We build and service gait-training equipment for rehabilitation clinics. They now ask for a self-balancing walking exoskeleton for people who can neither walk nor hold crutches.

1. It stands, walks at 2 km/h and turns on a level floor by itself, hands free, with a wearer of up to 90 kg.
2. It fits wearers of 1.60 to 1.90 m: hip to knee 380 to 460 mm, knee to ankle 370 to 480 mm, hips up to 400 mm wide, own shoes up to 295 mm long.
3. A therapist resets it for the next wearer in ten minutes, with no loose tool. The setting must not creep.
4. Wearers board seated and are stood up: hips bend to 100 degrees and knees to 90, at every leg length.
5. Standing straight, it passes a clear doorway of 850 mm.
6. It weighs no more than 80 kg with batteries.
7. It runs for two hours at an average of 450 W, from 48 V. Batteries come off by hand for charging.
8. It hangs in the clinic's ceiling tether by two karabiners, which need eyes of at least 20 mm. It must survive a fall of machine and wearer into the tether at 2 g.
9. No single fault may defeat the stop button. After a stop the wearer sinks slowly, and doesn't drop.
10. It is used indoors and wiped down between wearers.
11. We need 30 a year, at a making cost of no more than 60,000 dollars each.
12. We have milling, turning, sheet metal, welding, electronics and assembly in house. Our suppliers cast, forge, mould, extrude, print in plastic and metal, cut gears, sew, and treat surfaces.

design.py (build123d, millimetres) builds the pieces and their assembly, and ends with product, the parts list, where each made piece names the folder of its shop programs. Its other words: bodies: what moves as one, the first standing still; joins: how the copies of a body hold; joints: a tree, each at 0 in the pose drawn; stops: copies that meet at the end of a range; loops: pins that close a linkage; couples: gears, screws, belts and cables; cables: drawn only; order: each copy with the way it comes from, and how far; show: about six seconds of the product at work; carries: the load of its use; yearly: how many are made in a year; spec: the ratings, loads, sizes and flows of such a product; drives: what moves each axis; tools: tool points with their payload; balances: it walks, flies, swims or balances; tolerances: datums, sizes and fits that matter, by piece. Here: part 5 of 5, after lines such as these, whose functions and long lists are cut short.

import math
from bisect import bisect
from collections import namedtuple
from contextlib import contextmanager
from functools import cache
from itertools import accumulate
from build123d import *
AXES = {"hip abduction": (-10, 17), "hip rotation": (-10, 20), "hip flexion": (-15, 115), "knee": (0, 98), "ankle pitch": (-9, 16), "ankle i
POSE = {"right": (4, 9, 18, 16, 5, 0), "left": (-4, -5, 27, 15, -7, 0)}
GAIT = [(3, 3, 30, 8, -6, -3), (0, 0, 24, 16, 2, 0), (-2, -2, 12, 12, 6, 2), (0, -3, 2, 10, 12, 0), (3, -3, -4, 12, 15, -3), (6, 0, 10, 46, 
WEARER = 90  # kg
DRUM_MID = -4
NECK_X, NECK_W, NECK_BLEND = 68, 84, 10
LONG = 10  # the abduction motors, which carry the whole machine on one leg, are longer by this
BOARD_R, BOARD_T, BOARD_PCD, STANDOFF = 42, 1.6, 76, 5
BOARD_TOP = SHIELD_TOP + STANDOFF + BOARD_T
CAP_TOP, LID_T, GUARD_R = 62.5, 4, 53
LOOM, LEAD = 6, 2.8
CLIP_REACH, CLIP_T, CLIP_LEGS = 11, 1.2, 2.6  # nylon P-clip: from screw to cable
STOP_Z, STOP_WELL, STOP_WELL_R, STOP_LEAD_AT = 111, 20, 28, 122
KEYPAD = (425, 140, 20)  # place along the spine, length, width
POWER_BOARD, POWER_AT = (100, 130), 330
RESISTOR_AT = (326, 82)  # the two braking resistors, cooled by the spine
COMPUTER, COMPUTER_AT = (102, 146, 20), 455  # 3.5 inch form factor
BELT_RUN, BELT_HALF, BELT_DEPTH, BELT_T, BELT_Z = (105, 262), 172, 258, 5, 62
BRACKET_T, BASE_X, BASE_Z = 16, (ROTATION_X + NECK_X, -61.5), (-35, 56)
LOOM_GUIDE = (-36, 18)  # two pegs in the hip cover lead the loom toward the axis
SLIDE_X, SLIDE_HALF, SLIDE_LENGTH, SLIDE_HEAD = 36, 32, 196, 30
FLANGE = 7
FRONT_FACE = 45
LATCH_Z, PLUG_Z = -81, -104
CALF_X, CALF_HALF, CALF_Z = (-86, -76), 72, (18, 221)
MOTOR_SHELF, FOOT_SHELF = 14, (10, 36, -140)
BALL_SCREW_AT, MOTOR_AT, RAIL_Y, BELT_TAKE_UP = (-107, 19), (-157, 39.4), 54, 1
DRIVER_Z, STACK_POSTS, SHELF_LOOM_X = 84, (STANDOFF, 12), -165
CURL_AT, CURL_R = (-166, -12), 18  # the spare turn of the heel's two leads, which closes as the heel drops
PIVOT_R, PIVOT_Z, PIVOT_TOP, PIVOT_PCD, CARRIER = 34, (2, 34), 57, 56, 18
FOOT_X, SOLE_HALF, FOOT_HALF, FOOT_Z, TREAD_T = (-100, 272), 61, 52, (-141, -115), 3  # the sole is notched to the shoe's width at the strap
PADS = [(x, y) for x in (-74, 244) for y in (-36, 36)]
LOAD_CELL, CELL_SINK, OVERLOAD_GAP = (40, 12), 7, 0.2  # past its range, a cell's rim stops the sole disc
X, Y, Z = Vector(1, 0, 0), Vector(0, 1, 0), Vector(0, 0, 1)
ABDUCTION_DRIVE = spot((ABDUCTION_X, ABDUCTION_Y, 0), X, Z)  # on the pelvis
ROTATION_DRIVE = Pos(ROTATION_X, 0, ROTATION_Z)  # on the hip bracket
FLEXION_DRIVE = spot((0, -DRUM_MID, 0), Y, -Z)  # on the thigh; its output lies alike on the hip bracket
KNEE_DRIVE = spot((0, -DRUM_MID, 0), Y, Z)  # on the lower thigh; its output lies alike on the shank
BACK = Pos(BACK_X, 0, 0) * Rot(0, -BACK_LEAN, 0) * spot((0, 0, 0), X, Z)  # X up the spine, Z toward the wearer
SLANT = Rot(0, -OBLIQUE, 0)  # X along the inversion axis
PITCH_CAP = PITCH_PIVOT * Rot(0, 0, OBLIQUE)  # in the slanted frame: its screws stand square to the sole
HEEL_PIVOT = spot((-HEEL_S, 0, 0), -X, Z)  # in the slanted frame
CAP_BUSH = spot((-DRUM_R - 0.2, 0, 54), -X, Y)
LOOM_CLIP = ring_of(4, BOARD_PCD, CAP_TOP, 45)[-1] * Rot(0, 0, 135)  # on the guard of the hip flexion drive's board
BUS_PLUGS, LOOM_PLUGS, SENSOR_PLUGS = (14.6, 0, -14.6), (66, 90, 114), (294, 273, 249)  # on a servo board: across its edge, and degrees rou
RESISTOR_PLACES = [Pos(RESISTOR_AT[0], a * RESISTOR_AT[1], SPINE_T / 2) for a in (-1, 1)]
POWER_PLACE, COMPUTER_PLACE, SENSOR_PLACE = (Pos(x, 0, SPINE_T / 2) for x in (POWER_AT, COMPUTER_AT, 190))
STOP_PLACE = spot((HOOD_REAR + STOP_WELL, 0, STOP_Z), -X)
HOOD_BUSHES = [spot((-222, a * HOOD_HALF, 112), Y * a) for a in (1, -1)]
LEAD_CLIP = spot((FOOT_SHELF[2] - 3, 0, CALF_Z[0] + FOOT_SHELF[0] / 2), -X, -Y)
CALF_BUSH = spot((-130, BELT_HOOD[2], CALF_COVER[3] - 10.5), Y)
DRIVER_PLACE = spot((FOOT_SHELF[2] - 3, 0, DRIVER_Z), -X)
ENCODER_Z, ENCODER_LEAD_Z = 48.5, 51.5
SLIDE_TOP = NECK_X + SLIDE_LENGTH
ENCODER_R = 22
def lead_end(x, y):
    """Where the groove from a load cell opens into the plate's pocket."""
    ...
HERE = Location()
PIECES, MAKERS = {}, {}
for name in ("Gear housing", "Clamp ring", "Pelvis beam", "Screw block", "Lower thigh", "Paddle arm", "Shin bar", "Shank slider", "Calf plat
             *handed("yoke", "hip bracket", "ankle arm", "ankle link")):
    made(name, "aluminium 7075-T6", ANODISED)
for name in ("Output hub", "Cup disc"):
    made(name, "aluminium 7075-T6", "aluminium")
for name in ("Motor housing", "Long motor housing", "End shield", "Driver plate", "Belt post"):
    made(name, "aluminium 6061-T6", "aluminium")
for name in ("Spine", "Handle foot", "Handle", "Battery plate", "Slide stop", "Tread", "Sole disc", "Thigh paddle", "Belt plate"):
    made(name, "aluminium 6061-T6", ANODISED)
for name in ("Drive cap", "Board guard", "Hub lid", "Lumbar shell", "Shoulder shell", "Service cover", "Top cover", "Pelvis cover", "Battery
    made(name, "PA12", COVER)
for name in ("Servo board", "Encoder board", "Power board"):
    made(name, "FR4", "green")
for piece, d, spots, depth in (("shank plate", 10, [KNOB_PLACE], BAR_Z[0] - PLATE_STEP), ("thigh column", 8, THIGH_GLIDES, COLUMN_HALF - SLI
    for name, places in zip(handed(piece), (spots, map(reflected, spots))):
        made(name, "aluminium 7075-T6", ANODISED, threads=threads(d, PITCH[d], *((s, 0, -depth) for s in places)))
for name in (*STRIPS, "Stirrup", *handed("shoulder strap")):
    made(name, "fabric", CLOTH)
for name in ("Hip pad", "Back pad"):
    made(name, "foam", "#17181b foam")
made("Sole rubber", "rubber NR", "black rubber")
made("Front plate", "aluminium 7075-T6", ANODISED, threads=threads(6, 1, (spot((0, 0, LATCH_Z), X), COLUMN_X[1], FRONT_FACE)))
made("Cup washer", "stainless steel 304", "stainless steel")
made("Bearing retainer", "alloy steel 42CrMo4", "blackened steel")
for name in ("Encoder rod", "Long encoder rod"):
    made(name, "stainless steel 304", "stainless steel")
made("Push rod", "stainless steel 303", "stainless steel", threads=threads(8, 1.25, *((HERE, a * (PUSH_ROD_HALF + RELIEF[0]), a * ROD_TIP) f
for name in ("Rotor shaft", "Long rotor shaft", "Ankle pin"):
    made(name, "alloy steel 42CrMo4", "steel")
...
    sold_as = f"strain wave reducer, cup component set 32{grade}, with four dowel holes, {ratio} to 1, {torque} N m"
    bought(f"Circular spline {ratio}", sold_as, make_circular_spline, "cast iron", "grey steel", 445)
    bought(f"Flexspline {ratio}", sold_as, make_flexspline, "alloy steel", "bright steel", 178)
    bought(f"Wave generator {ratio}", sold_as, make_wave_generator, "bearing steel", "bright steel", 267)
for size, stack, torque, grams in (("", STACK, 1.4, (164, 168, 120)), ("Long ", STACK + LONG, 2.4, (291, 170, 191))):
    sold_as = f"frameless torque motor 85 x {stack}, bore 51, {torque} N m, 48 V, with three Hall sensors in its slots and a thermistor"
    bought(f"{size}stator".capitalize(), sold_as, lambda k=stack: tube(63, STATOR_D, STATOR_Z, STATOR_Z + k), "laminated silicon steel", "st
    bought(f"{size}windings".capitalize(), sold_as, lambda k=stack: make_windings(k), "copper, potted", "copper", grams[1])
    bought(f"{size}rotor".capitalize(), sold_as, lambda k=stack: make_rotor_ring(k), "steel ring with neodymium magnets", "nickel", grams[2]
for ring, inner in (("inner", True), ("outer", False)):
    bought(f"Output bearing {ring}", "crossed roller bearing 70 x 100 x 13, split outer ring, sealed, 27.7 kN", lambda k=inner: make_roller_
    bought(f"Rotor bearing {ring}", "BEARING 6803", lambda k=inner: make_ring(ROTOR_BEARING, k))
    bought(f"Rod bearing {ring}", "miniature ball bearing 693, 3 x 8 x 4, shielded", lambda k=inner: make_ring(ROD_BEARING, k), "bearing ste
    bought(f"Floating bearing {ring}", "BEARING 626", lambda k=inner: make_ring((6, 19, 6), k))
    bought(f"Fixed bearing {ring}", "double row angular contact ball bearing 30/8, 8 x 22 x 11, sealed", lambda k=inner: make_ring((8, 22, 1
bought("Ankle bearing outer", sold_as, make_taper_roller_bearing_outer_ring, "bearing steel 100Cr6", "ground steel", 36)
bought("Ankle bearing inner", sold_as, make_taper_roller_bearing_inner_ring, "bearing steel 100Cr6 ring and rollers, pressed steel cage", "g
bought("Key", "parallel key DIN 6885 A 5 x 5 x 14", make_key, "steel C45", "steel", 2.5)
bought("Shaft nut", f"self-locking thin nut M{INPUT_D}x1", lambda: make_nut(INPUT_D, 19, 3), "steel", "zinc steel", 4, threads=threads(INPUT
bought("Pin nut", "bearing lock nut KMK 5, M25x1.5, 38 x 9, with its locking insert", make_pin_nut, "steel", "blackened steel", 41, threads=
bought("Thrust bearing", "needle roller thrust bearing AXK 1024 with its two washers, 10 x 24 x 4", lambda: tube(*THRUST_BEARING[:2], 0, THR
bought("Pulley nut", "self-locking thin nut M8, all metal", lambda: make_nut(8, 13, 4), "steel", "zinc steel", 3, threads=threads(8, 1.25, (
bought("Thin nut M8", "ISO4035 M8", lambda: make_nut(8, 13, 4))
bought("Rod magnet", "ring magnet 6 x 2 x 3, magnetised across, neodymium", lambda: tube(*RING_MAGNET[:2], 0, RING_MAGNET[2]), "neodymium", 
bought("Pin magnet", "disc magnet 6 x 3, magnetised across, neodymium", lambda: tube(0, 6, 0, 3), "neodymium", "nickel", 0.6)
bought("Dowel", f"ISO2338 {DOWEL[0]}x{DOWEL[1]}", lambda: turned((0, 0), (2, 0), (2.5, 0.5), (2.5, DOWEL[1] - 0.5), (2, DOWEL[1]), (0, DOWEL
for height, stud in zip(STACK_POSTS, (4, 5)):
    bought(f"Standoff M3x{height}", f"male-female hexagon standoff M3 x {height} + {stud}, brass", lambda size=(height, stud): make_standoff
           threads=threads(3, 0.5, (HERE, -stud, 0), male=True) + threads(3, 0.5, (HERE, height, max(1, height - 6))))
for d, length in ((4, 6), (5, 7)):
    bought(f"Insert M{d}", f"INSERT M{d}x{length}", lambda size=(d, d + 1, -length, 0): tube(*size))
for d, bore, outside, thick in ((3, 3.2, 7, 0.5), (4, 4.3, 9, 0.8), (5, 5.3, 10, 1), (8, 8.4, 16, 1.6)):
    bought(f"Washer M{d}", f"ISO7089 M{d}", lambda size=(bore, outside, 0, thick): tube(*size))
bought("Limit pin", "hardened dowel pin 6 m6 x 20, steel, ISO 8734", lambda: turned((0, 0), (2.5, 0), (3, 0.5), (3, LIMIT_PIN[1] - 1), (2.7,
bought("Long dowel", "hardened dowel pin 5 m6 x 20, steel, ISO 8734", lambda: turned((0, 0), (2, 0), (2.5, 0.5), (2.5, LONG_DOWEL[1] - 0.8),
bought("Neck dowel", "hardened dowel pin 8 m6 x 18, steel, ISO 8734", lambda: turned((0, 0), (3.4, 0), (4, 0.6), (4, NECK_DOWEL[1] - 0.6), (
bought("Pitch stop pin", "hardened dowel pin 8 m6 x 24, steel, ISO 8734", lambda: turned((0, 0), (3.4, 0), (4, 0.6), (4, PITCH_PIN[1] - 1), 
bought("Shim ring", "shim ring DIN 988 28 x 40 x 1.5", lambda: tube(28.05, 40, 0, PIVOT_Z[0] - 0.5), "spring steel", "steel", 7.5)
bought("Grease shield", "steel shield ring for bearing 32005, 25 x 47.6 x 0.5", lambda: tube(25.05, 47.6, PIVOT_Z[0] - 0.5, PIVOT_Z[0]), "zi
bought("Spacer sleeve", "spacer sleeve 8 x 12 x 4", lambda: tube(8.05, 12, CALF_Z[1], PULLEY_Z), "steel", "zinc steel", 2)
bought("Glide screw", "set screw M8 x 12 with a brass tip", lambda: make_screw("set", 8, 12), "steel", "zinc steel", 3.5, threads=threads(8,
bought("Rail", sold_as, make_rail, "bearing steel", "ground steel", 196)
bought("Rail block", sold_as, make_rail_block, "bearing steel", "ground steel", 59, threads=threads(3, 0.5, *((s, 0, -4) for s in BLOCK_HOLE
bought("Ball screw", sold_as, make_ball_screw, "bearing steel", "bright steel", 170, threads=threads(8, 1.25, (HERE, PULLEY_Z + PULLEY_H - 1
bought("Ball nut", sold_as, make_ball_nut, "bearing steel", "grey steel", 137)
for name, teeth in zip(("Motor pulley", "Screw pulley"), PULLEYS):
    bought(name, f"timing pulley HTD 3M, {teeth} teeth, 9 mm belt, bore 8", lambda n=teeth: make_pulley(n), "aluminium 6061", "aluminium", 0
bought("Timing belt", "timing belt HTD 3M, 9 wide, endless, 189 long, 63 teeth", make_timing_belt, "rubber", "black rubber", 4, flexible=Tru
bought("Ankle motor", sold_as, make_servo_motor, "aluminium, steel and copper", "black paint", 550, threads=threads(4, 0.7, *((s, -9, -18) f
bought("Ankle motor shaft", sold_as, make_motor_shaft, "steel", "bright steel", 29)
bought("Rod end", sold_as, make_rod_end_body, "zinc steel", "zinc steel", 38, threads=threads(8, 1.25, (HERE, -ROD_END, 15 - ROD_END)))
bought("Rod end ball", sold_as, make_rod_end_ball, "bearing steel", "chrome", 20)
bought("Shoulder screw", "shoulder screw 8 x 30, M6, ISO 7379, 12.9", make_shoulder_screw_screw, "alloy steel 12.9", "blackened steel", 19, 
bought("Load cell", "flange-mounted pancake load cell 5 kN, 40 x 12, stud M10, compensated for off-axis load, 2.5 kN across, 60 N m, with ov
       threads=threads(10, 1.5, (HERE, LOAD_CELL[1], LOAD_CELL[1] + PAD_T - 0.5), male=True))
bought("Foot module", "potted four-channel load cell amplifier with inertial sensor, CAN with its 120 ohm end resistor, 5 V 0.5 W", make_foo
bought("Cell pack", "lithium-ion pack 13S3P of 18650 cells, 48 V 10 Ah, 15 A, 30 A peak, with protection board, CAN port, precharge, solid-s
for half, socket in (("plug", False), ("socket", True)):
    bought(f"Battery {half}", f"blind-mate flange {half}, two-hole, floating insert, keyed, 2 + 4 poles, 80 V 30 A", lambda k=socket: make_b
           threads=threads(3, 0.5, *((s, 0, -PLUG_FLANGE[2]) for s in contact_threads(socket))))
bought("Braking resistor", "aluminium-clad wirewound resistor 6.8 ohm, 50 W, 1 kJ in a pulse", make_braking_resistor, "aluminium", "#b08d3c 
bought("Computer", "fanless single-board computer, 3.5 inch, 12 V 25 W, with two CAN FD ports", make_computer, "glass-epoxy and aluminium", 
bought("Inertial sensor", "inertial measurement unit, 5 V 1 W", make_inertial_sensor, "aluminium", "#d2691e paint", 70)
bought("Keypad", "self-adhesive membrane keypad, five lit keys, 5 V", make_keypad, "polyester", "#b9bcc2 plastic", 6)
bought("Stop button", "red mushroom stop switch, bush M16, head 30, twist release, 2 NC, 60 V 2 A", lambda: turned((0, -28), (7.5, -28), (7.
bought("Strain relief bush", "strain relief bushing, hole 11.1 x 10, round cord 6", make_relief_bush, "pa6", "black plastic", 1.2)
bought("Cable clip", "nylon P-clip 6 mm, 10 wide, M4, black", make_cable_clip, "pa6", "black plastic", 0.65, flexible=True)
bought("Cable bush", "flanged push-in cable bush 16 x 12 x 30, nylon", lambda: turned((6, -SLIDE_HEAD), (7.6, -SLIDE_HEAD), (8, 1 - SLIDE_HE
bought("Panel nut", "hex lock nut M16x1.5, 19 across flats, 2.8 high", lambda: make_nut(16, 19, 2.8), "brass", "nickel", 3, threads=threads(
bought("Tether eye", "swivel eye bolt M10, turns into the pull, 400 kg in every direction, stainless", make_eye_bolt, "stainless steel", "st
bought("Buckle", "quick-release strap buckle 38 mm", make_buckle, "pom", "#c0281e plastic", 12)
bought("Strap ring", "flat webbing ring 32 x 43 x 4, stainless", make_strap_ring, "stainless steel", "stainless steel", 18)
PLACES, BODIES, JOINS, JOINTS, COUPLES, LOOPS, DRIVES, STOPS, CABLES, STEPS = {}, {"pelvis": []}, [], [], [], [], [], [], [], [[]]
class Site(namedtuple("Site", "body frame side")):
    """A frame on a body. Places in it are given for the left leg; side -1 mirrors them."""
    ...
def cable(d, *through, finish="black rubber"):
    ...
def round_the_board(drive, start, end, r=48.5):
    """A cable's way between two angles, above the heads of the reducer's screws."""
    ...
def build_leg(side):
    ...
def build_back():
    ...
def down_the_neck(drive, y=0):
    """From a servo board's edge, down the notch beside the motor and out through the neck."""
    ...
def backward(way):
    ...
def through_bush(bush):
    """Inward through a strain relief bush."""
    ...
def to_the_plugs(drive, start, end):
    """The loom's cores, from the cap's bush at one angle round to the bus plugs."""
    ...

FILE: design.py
def leg_cables(at):
    pelvis, yoke, hip, thigh, lower, shank, calf, link, foot = at.values()
    back, rotation, flexion, knee = pelvis.at(BACK), hip.at(ROTATION_DRIVE), thigh.at(FLEXION_DRIVE), lower.at(KNEE_DRIVE)
    pitch, heel, plugs = link.at(SLANT * PITCH_CAP), foot.at(SLANT * HEEL_PIVOT), POWER_AT - POWER_BOARD[0] / 2
    # to the abduction drive, and over the yoke to the rotation drive
    cable(LOOM, (back, (plugs, -26, 19), -X), (back, (225, -42, 32), (-1, -0.4, 0.1)), (back, (110, -82, 48), (-1, -0.1, 0.1)), (pelvis.at(ABDUCTION_DRIVE), (38, 0, BOARD_TOP + LONG + 3.2), -X))
    cable(LOOM, (back, (plugs, -46, 19), -X), (back, (226, -68, 6), (-1, -0.3, -0.8)), (back, (172, -78, -21), -X), (pelvis, (-214, 100, 118), (-0.6, 1, -0.7)), *backward(through_bush(pelvis.at(HOOD_BUSHES[0]))),
          (yoke, (-212, 96, 134), (0.6, 0.5, 0.7)), (yoke, (-176, 100, 146), (1, -0.1, -0.2)), (yoke, (-149, 100, 108), (0.2, 0.1, -1)), *through_bush(rotation.at(Rot(0, 0, 90) * CAP_BUSH)))
    to_the_plugs(rotation, 270, 340)
    # through the hip bracket and the hip cover's guide, and over the flexion axis on the board guard, where it only twists
    board, over = thigh.unit(FLEXION_DRIVE), CAP_TOP + LOOM / 2 + CLIP_T
    cable(LOOM, *down_the_neck(rotation)[:2], (hip, (BASE_X[0] - 1, -1, 44), (1, 0.5, 0)), (hip, (BASE_X[0] + 6, 24, 45.5), Y), (hip, (BASE_X[0] + 7, 48, 43), (0.2, 1, -0.3)),
          (hip, (-54, over - DRUM_MID, 28), (1, 0.1, -0.6)), (hip, (LOOM_GUIDE[0], over - DRUM_MID, LOOM_GUIDE[1]), (-LOOM_GUIDE[0], 0, -LOOM_GUIDE[1])), (board, (-6, -6, over), (0, -1, 0)), (board, (12, -41, over), (1, -0.3, 0)),
          *((board.at(LOOM_CLIP), (-CLIP_REACH, y, LOOM / 2 + CLIP_T), -Y) for y in (5, -5)), (board, (BOARD_R + 5, BUS_PLUGS[2], BOARD_TOP + 3), (0, 1, -0.6)))
    # the battery joins the bus at the flexion drive; the loom goes on in a coil that follows the length slide
    cable(LOOM, *down_the_neck(flexion, 3.2), (thigh, (3, 25, -83), (0.6, -0.1, -1)), (thigh, (14, 9, -101), (0.5, -1, -0.4)), (thigh, (FRONT_FACE - 19, 0, PLUG_Z), X), finish="red plastic")
    cable(LOOM, (thigh, (FRONT_FACE + 14, 0, PLUG_Z), X), (thigh, (80, 0, PLUG_Z - 3), (1, 0, -0.3)), finish="red plastic")
    coil = [(lower, Vector(8, 0, 204 - 17 * k) + X.rotate(Axis.Z, 90 * k - 110) * r, Y.rotate(Axis.Z, 90 * k - 110) * 1.6 * r - Z * 17) for k, r in enumerate((9, 17, 18, 18, 18, 18, 18))]
    cable(LOOM, *down_the_neck(flexion, -3.2), (thigh, (9, 22, -90), (0.2, -0.4, -1)), (lower, (8, 0, SLIDE_TOP), -Z), (lower, (8, 0, SLIDE_TOP - SLIDE_HEAD), -Z),
          *coil, (lower, (0, 22, NECK_X + FLANGE), -Z), *backward(down_the_neck(knee)))
    # the loop behind the knee, in a braided sleeve between its two bushes; its curl opens as the shank is lengthened
    upper, lower_end = through_bush(knee.at(Rot(0, 0, 90) * CAP_BUSH)), through_bush(calf.at(CALF_BUSH))
    to_the_plugs(knee, 270, 340)
    cable(LOOM, *upper)
    cable(10, *backward(upper[:1]), (lower, (-100, 48, -32), (-0.4, -0.3, -1)), (shank, (-112, 22, -118), (-0.6, -0.2, -1)), (shank, (-174, 12, -162), (-1, -0.1, -0.1)), (shank, (-216, -22, -144), (-0.1, -1, 0.6)),
          (shank, (-184, -50, -116), (1, -0.1, 0.2)), (shank, (-140, -58, -134), (0.6, -0.3, -0.8)), lower_end[0])
    cable(LOOM, *lower_end, (calf, (-136, 18, 245), (-0.6, -1, 0)), (calf, (SHELF_LOOM_X + 3, 0, 232), (-0.4, -0.1, -1)), (calf, (SHELF_LOOM_X, 0, CALF_Z[1] - MOTOR_SHELF), -Z), (calf, (-166, 0, DRIVER_Z + BOARD_R), -Z))
    # the two boards in the calf box: X up, Z to the rear
    stack, (near, far) = calf.unit(DRIVER_PLACE), accumulate(height + BOARD_T for height in STACK_POSTS)
    plug = lambda angle, z: (stack, Vector(BOARD_R - 1, 0, z + 2).rotate(Axis.Z, angle), X.rotate(Axis.Z, angle))
    cable(4, (stack, (BOARD_R, 0, near + 2.5), X), (stack, (BOARD_R + 12, 7, near + 9), Z), (stack, (BOARD_R, BUS_PLUGS[0], far + 2.5), -X))
    cable(2.5, (stack, (BOARD_R + 2, 3, far + 3), Y), *round_the_board(stack.at(Pos(0, 0, far - BOARD_TOP)), 32, LOOM_PLUGS[0] - 10, 46), *backward([plug(LOOM_PLUGS[0], far)]))
    cable(2.5, plug(LOOM_PLUGS[1], far), (stack, Vector(BOARD_R + 12, 0, near + 9).rotate(Axis.Z, 78), -Z), *backward([plug(LOOM_PLUGS[0], near)]))
    for a, z in ((1, near), (-1, far)):  # each motor's phases and its encoder
        foot_of_motor = lambda y: (stack, (CALF_Z[1] - MOTOR_SHELF - 76 - DRIVER_Z, a * MOTOR_AT[1] + y, FOOT_SHELF[2] - 3 - MOTOR_AT[0]), -X)
        cable(4, foot_of_motor(4 * a), (stack, (0, 50 * a, z + 6), -X), (stack, (-46, 32 * a, z + 4), (-0.7, -a, 0)), (stack, (-54, 8 * a, z + 2.5), (0.3, -a, 0)), (stack, (-BOARD_R, 0, z + 2.5), X), finish="red plastic")
        cable(LEAD, foot_of_motor(-4 * a), (stack, (14, 20 * a - 20, z + 8), (-1, -0.7, 0)), (stack, (-8, -47, z + 6), (-1, -0.4, -0.4)), *backward([plug(SENSOR_PLUGS[2], z)]))
    # the ankle's encoders and the foot, through one clip
    sole = FOOT_Z[0] + 3
    curl = lambda y, step: [(calf, Vector(CURL_AT[0] - 2 * k, y + step * k, CURL_AT[1]) + X.rotate(Axis.Y, 90 * k) * CURL_R, Y * step - Z.rotate(Axis.Y, 90 * k) * 1.6 * CURL_R) for k in range(5)]
    ways = ([(calf, (-146, 50, -14), (0.1, 1, -0.7)), (calf, (-112, 112, -50), (1, 0.8, 0)), (calf, (-72, 138, -30), (0.6, 0.2, 1)), (pitch, (-PIVOT_R - 3, 0, ENCODER_LEAD_Z), X), (pitch, (-ENCODER_R, 0, ENCODER_LEAD_Z), X)],
            [*curl(8, -2.5), (heel, (PIVOT_R + 3, 0, ENCODER_LEAD_Z), -X), (heel, (ENCODER_R, 0, ENCODER_LEAD_Z), -X)],
            [*curl(15, 4), (heel, (0, PIVOT_R + 4, 46), -X), (foot, (-118, 20, -137), (0.3, -1, -0.3)), (foot, (FOOT_X[0] - 2, 0, sole), X), (foot, (-22, 0, sole), X), (foot, (3, 0, sole + 12), X)])
    for k, (angle, z, way) in enumerate(zip(SENSOR_PLUGS[:1] + SENSOR_PLUGS[:2], (near, far, far), ways)):
        strand = Vector(-CLIP_REACH, 0, LOOM / 2 + CLIP_T) + X.rotate(Axis.Y, 120 * k) * (LOOM - LEAD) / 2
        cable(LEAD, plug(angle, z), (stack, (-12, -54 - 3 * k, z), -X), (stack, (-44, -22, z / 2 + 4), (-0.5, 1, 0)), *((calf.at(LEAD_CLIP), strand + Y * y, -Y) for y in (5, -5)), *way)
    for x, y in PADS:
        end, on = Vector(*lead_end(x, y), sole - 1.5), math.copysign(1, 90 - x)
        run = (end - Vector(x, y, end.Z)).normalized()
        rib = [(foot, (98, y * 0.06, sole), -X)] * (x > 0)
        cable(2, (foot, Vector(x, y, end.Z) + run * LOAD_CELL[0] / 2, run), (foot, end, run), *rib, (foot, (33 - 30 * on, y * 0.4, sole + 12), X * on))


def back_cables(pelvis, back):
    low, high, computer = POWER_AT - POWER_BOARD[0] / 2, POWER_AT + POWER_BOARD[0] / 2, COMPUTER_AT - COMPUTER[0] / 2
    for y in (-20, 20):  # supply, and the two CAN lines
        cable(5, (back, (high, y, 19), X), (back, (computer, y, 21), X))
    cable(4, (back.at(SENSOR_PLACE), (12, -3, 12), X), (back, (low, -5, 19), X))
    cable(4, (pelvis.at(STOP_PLACE), (0, 0, -28), -Z), (back, (STOP_LEAD_AT, 0, 4), Z), (back, (165, 0, 38), X), (back, (232, 0, 34), (1, 0, -0.2)), (back, (low, 8, 19), X), finish="yellow plastic")
    for a, place in zip((-1, 1), RESISTOR_PLACES):
        for way in (-1, 1):  # both leads of a braking resistor
            cable(2, (back.at(place), (29 * way, 0, 8), (way, -2 * a, 0)), (back, (RESISTOR_AT[0] + 18 * way, a * 70, 24), (-way, -0.4 * a, 0)), (back, (RESISTOR_AT[0] + 2 * way, a * 60, 21), (0, -a, -0.6)))
        cable(2, (back, (KEYPAD[0], a * 131, 14), -Y * a), (back, (KEYPAD[0], a * COMPUTER[1] / 2, 16), -Y * a))


Site("pelvis", HERE, 1).put("Pelvis beam")
build_leg("right")
build_leg("left")
build_back()


def copies(name):
    shape = MAKERS[name]()
    return [Part(shape.wrapped.Moved(place.wrapped)) for place in PLACES[name]]


def stance(**sides):
    return {f"{side} {axis}": angle - now for side, angles in sides.items() for axis, angle, now in zip(AXES, angles, POSE[side])}


if __name__ == "__main__":
    assembly = Compound(children=[
        *copies("Pelvis beam"),  # Pelvis beam
        *copies("Gear housing"),  # Gear housing
        *copies("Neck dowel"),  # Neck dowel
        *copies("Limit pin"),  # Limit pin
        *copies("Output bearing outer"),  # Output bearing outer
        *copies("Output bearing inner"),  # Output bearing inner
        *copies("Clamp ring"),  # Clamp ring
        *copies("Countersunk screw M4x12"),  # Countersunk screw M4x12
        *copies("Output hub"),  # Output hub
        *copies("Dowel"),  # Dowel
        *copies("Long dowel"),  # Long dowel
        *copies("Cup disc"),  # Cup disc
        *copies("Flexspline 160"),  # Flexspline 160
        *copies("Cup washer"),  # Cup washer
        *copies("Screw M5x25"),  # Screw M5x25
        *copies("Long encoder rod"),  # Long encoder rod
        *copies("Circular spline 160"),  # Circular spline 160
        *copies("Long motor housing"),  # Long motor housing
        *copies("Rotor bearing outer"),  # Rotor bearing outer
        *copies("Rotor bearing inner"),  # Rotor bearing inner
        *copies("Long stator"),  # Long stator
        *copies("Long windings"),  # Long windings
        *copies("Long rotor shaft"),  # Long rotor shaft
        *copies("Long rotor"),  # Long rotor
        *copies("End shield"),  # End shield
        *copies("Key"),  # Key
        *copies("Wave generator 160"),  # Wave generator 160
        *copies("Shaft nut"),  # Shaft nut
        *copies("Screw M5x65"),  # Screw M5x65
        *copies("Rod bearing outer"),  # Rod bearing outer
        *copies("Rod bearing inner"),  # Rod bearing inner
        *copies("Rod magnet"),  # Rod magnet
        *copies("Standoff M3x5"),  # Standoff M3x5
        *copies("Servo board"),  # Servo board
        *copies("Screw M3x5"),  # Screw M3x5
        *copies("Screw M8x16"),  # Screw M8x16
        *copies("Right yoke"),  # Right yoke
        *copies("Screw M6x20"),  # Screw M6x20
        *copies("Encoder rod"),  # Encoder rod
        *copies("Motor housing"),  # Motor housing
        *copies("Stator"),  # Stator
        *copies("Windings"),  # Windings
        *copies("Rotor shaft"),  # Rotor shaft
        *copies("Rotor"),  # Rotor
        *copies("Screw M5x55"),  # Screw M5x55
        *copies("Drive cap"),  # Drive cap
        *copies("Strain relief bush"),  # Strain relief bush
        *copies("Screw M3x8"),  # Screw M3x8
        *copies("Hub lid"),  # Hub lid
        *copies("Countersunk screw M3x10"),  # Countersunk screw M3x10
        *copies("Right hip bracket"),  # Right hip bracket
        *copies("Flexspline 100"),  # Flexspline 100
        *copies("Circular spline 100"),  # Circular spline 100
        *copies("Wave generator 100"),  # Wave generator 100
        *copies("Board guard"),  # Board guard
        *copies("Cable clip"),  # Cable clip
        *copies("Washer M3"),  # Washer M3
        *copies("Screw M3x16"),  # Screw M3x16
        *copies("Right thigh column"),  # Right thigh column
        *copies("Lower thigh"),  # Lower thigh
        *copies("Cable bush"),  # Cable bush
        *copies("Barrel nut"),  # Barrel nut
        *copies("Screw block"),  # Screw block
        *copies("Length screw"),  # Length screw
        *copies("Thrust bearing"),  # Thrust bearing
        *copies("Thumb wheel"),  # Thumb wheel
        *copies("Set screw M4x12"),  # Set screw M4x12
        *copies("Countersunk screw M6x16"),  # Countersunk screw M6x16
        *copies("Button screw M6x12"),  # Button screw M6x12
        *copies("Front plate"),  # Front plate
        *copies("Battery socket"),  # Battery socket
        *copies("Countersunk screw M3x12"),  # Countersunk screw M3x12
        *copies("Screw M4x12"),  # Screw M4x12
        *copies("Glide screw"),  # Glide screw
        *copies("Thin nut M8"),  # Thin nut M8
        *copies("Right shank plate"),  # Right shank plate
        *copies("Right slide housing"),  # Right slide housing
        *copies("Shank wheel"),  # Shank wheel
        *copies("Gib"),  # Gib
        *copies("Screw M5x16"),  # Screw M5x16
        *copies("Shank slider"),  # Shank slider
        *copies("Right ankle arm"),  # Right ankle arm
        *copies("Screw M8x20"),  # Screw M8x20
        *copies("Ankle pin"),  # Ankle pin
        *copies("Screw M5x12"),  # Screw M5x12
        *copies("Pin magnet"),  # Pin magnet
        *copies("Shim ring"),  # Shim ring
        *copies("Grease shield"),  # Grease shield
        *copies("Right ankle link"),  # Right ankle link
        *copies("Ankle bearing outer"),  # Ankle bearing outer
        *copies("Ankle bearing inner"),  # Ankle bearing inner
        *copies("Pitch stop pin"),  # Pitch stop pin
        *copies("Foot plate"),  # Foot plate
        *copies("Heel bracket"),  # Heel bracket
        *copies("Foot module"),  # Foot module
        *copies("Load cell"),  # Load cell
        *copies("Screw M4x14"),  # Screw M4x14
        *copies("Sole disc"),  # Sole disc
        *copies("Sole rubber"),  # Sole rubber
        *copies("Tread"),  # Tread
        *copies("Pin nut"),  # Pin nut
        *copies("Pivot cap"),  # Pivot cap
        *copies("Encoder board"),  # Encoder board
        *copies("Tapping screw 2.2x6.5"),  # Tapping screw 2.2x6.5
        *copies("Calf plate"),  # Calf plate
        *copies("Rail"),  # Rail
        *copies("Rail block"),  # Rail block
        *copies("Screw M3x12"),  # Screw M3x12
        *copies("Mirrored carriage"),  # Mirrored carriage
        *copies("Ball screw"),  # Ball screw
        *copies("Ball nut"),  # Ball nut
        *copies("Screw M4x16"),  # Screw M4x16
        *copies("Carriage"),  # Carriage
        *copies("Foot shelf"),  # Foot shelf
        *copies("Floating bearing outer"),  # Floating bearing outer
        *copies("Floating bearing inner"),  # Floating bearing inner
        *copies("Motor shelf"),  # Motor shelf
        *copies("Fixed bearing outer"),  # Fixed bearing outer
        *copies("Fixed bearing inner"),  # Fixed bearing inner
        *copies("Ankle motor"),  # Ankle motor
        *copies("Ankle motor shaft"),  # Ankle motor shaft
        *copies("Bearing retainer"),  # Bearing retainer
        *copies("Spacer sleeve"),  # Spacer sleeve
        *copies("Motor pulley"),  # Motor pulley
        *copies("Set screw M4x5"),  # Set screw M4x5
        *copies("Screw pulley"),  # Screw pulley
        *copies("Pulley nut"),  # Pulley nut
        *copies("Timing belt"),  # Timing belt
        *copies("Push rod"),  # Push rod
        *copies("Rod end"),  # Rod end
        *copies("Rod end ball"),  # Rod end ball
        *copies("Shoulder screw"),  # Shoulder screw
        *copies("Driver plate"),  # Driver plate
        *copies("Screw M4x10"),  # Screw M4x10
        *copies("Washer M4"),  # Washer M4
        *copies("Standoff M3x12"),  # Standoff M3x12
        *copies("Screw M5x20"),  # Screw M5x20
        *copies("Right calf cover"),  # Right calf cover
        *copies("Button screw M5x10"),  # Button screw M5x10
        *copies("Slide stop"),  # Slide stop
        *copies("Button screw M4x10"),  # Button screw M4x10
        *copies("Screw M8x25"),  # Screw M8x25
        *copies("Right yoke cover"),  # Right yoke cover
        *copies("Button screw M4x12"),  # Button screw M4x12
        *copies("Right hip cover"),  # Right hip cover
        *copies("Screw M3x10"),  # Screw M3x10
        *copies("Right hip liner"),  # Right hip liner
        *copies("Countersunk screw M3x8"),  # Countersunk screw M3x8
        *copies("Hip pad"),  # Hip pad
        *copies("Battery case"),  # Battery case
        *copies("Insert M4"),  # Insert M4
        *copies("Cell pack"),  # Cell pack
        *copies("Battery plate"),  # Battery plate
        *copies("Battery plug"),  # Battery plug
        *copies("Countersunk screw M4x10"),  # Countersunk screw M4x10
        *copies("Battery latch"),  # Battery latch
        *copies("Thigh paddle"),  # Thigh paddle
        *copies("Paddle arm"),  # Paddle arm
        *copies("Countersunk screw M5x16"),  # Countersunk screw M5x16
        *copies("Thigh cuff"),  # Thigh cuff
        *copies("Thigh strap"),  # Thigh strap
        *copies("Buckle"),  # Buckle
        *copies("Shin cradle"),  # Shin cradle
        *copies("Insert M5"),  # Insert M5
        *copies("Shin bar"),  # Shin bar
        *copies("Button screw M4x8"),  # Button screw M4x8
        *copies("Bar knob"),  # Bar knob
        *copies("Shin cuff"),  # Shin cuff
        *copies("Shin strap"),  # Shin strap
        *copies("Toe strap"),  # Toe strap
        *copies("Instep strap"),  # Instep strap
        *copies("Stirrup"),  # Stirrup
        *copies("Washer M5"),  # Washer M5
        *copies("Button screw M5x12"),  # Button screw M5x12
        *copies("Ankle cuff"),  # Ankle cuff
        *copies("Ankle strap"),  # Ankle strap
        *copies("Left yoke"),  # Left yoke
        *copies("Left hip bracket"),  # Left hip bracket
        *copies("Left thigh column"),  # Left thigh column
        *copies("Left shank plate"),  # Left shank plate
        *copies("Left slide housing"),  # Left slide housing
        *copies("Left ankle arm"),  # Left ankle arm
        *copies("Left ankle link"),  # Left ankle link
        *copies("Left calf cover"),  # Left calf cover
        *copies("Left yoke cover"),  # Left yoke cover
        *copies("Left hip cover"),  # Left hip cover
        *copies("Left hip liner"),  # Left hip liner
        *copies("Spine"),  # Spine
        *copies("Power board"),  # Power board
        *copies("Computer"),  # Computer
        *copies("Inertial sensor"),  # Inertial sensor
        *copies("Braking resistor"),  # Braking resistor
        *copies("Screw M3x6"),  # Screw M3x6
        *copies("Tether bar"),  # Tether bar
        *copies("Handle foot"),  # Handle foot
        *copies("Handle"),  # Handle
        *copies("Screw M8x30"),  # Screw M8x30
        *copies("Screw M6x30"),  # Screw M6x30
        *copies("Shoulder shell"),  # Shoulder shell
        *copies("Tapping screw 4.2x16"),  # Tapping screw 4.2x16
        *copies("Keypad"),  # Keypad
        *copies("Lumbar shell"),  # Lumbar shell
        *copies("Belt post"),  # Belt post
        *copies("Vest belt"),  # Vest belt
        *copies("Belt plate"),  # Belt plate
        *copies("Washer M8"),  # Washer M8
        *copies("Button screw M8x80"),  # Button screw M8x80
        *copies("Back pad"),  # Back pad
        *copies("Waist strap"),  # Waist strap
        *copies("Right shoulder strap"),  # Right shoulder strap
        *copies("Strap ring"),  # Strap ring
        *copies("Ring keeper"),  # Ring keeper
        *copies("Left shoulder strap"),  # Left shoulder strap
        *copies("Pelvis cover"),  # Pelvis cover
        *copies("Stop button"),  # Stop button
        *copies("Panel nut"),  # Panel nut

        *copies("Service cover"),  # Service cover
        *copies("Top cover"),  # Top cover
        *copies("Tether eye"),  # Tether eye
    ])

product = {
    "name": "Self-balancing walking exoskeleton",
    "yearly": 30,
    # The battery cases are a flame-retardant PA12, and the knurl of the bar knobs is rolled, not drawn
    "pieces": PIECES, "bodies": BODIES,
    "joins": JOINS,
    # The ranges are those that the controller allows. Hard stops lie 2 degrees beyond them, and are not listed: pins in grooves at hips, knees and ankle pitch, and the link's keel on the heel's saddle in inversion
    "joints": JOINTS, "stops": STOPS, "loops": LOOPS, "couples": COUPLES,
    # A straight leg held level takes 137 N m at the hip, half the peak; the rated 98 is what its motor gives all day. The controller keeps the legs from meeting.
    # The knee's hard stop, at 100 degrees, keeps the calf box off the thigh paddle at every length of the shank, even with the controller off.
    # On one leg, with the wearer, abduction takes 200 to 290 N m of its peak of 350; the root mean square over a stride is 140 to 180, against the rated 178.
    "drives": DRIVES,
    "balances": True,
    "tools": [{"on": "Vest belt-1", "at": Site("pelvis", BACK, 1).point(sum(BELT_RUN) / 2, 0, BELT_Z + BELT_DEPTH / 2), "payload_kg": WEARER}],
    "carries": [{"on": ["Tread-1", "Tread-2"], "newtons": round(9.81 * WEARER)}],
    # Drive bus, 48 V, one for each leg, 15 A from its pack and 30 A at the peak: cells, fuse and contactor in the pack, plug and socket, the flexion drive's board, then board to board along the loom. The packs share their minus only.
    # Braking: above 58 V a chopper on the power board puts that leg's resistor across its bus, 490 W; all that hangs on the bus bears 63 V or more.
    # Standby, 48 V, 1.5 A: from each pack ahead of its contactor, through the loom and diodes to the power board and to each servo board's own 12, 5 and 3.3 V.
    # 12 V, 3 A: the power board's converter; it feeds the computer and the stop relays. 5 V: the power board's, for the inertial sensor.
    # Loom: 2 x 1.5 mm2 for the bus and 5 x 0.25 mm2 for standby, STOP, RUN and CAN, insulated with FEP; the pack limits standby and has the bus fuse. Each CAN line has 120 ohm on the power board and in the foot module.
    # Stop: each contact of the button drops a force-guided relay of its own, as does a lost heartbeat from the computer. STOP opens both packs' contactors; when either STOP or RUN drops, each servo board cuts its gate signals and shorts its windings.
    # The machine then sinks slowly into its tether. Packs and drives report both lines over CAN; neither letting the button go nor a stuck relay starts it again.
    # Hip and knee motors (8): each on the servo board at its end, by a plug for the phases and one for its Hall sensors and thermistor; that board's chip reads the output's rod magnet.
    # Ankle motors (4) with their encoders: the two servo boards in each calf box, by the same plugs. Ankle encoders (4) and foot modules (2), with four load cells each: 5 V and CAN from these boards, through the clip on the driver plate.
    # Keypads (2) and inertial sensor: the computer, the latter by way of the power board; one key starts and shuts down the computer, and one arms the relays. There are no holding brakes and no fans.
    "cables": CABLES,
    # Output hub, cup disc and flexspline are bolted up in a setting ring that stands in for the output bearing. Each dowel hole is reamed through disc and hub in one pass, guided by the flexspline's hole; the three are marked, washed and kept as a set
    "tolerances": {"together": [["Output hub", "Cup disc"]]},
    "order": STEPS[0],
    "show": [{"move": stance(left=GAIT[k % len(GAIT)], right=GAIT[(k + len(GAIT) // 2) % len(GAIT)]), "seconds": 0.6} for k in range(len(GAIT) + 1)] + [{"move": stance(**POSE), "seconds": 0.6}],
    # Loads: a fall of machine and wearer into the tether at 2 g, shared by both eyes, and the wearer's weight at 2 g on the belt plate.
    "spec": {"grams": 80000, "volts": 48, "watts": 450, "run_hours": 2,
             "loads": [*({"on": f"Tether eye-{k}", "newtons": round(9.81 * (80 + WEARER)), "way": [0, 0, 1]} for k in (1, 2)), {"on": "Belt plate-1", "newtons": round(2 * 9.81 * WEARER), "way": [0, 0, -1]}]},
}
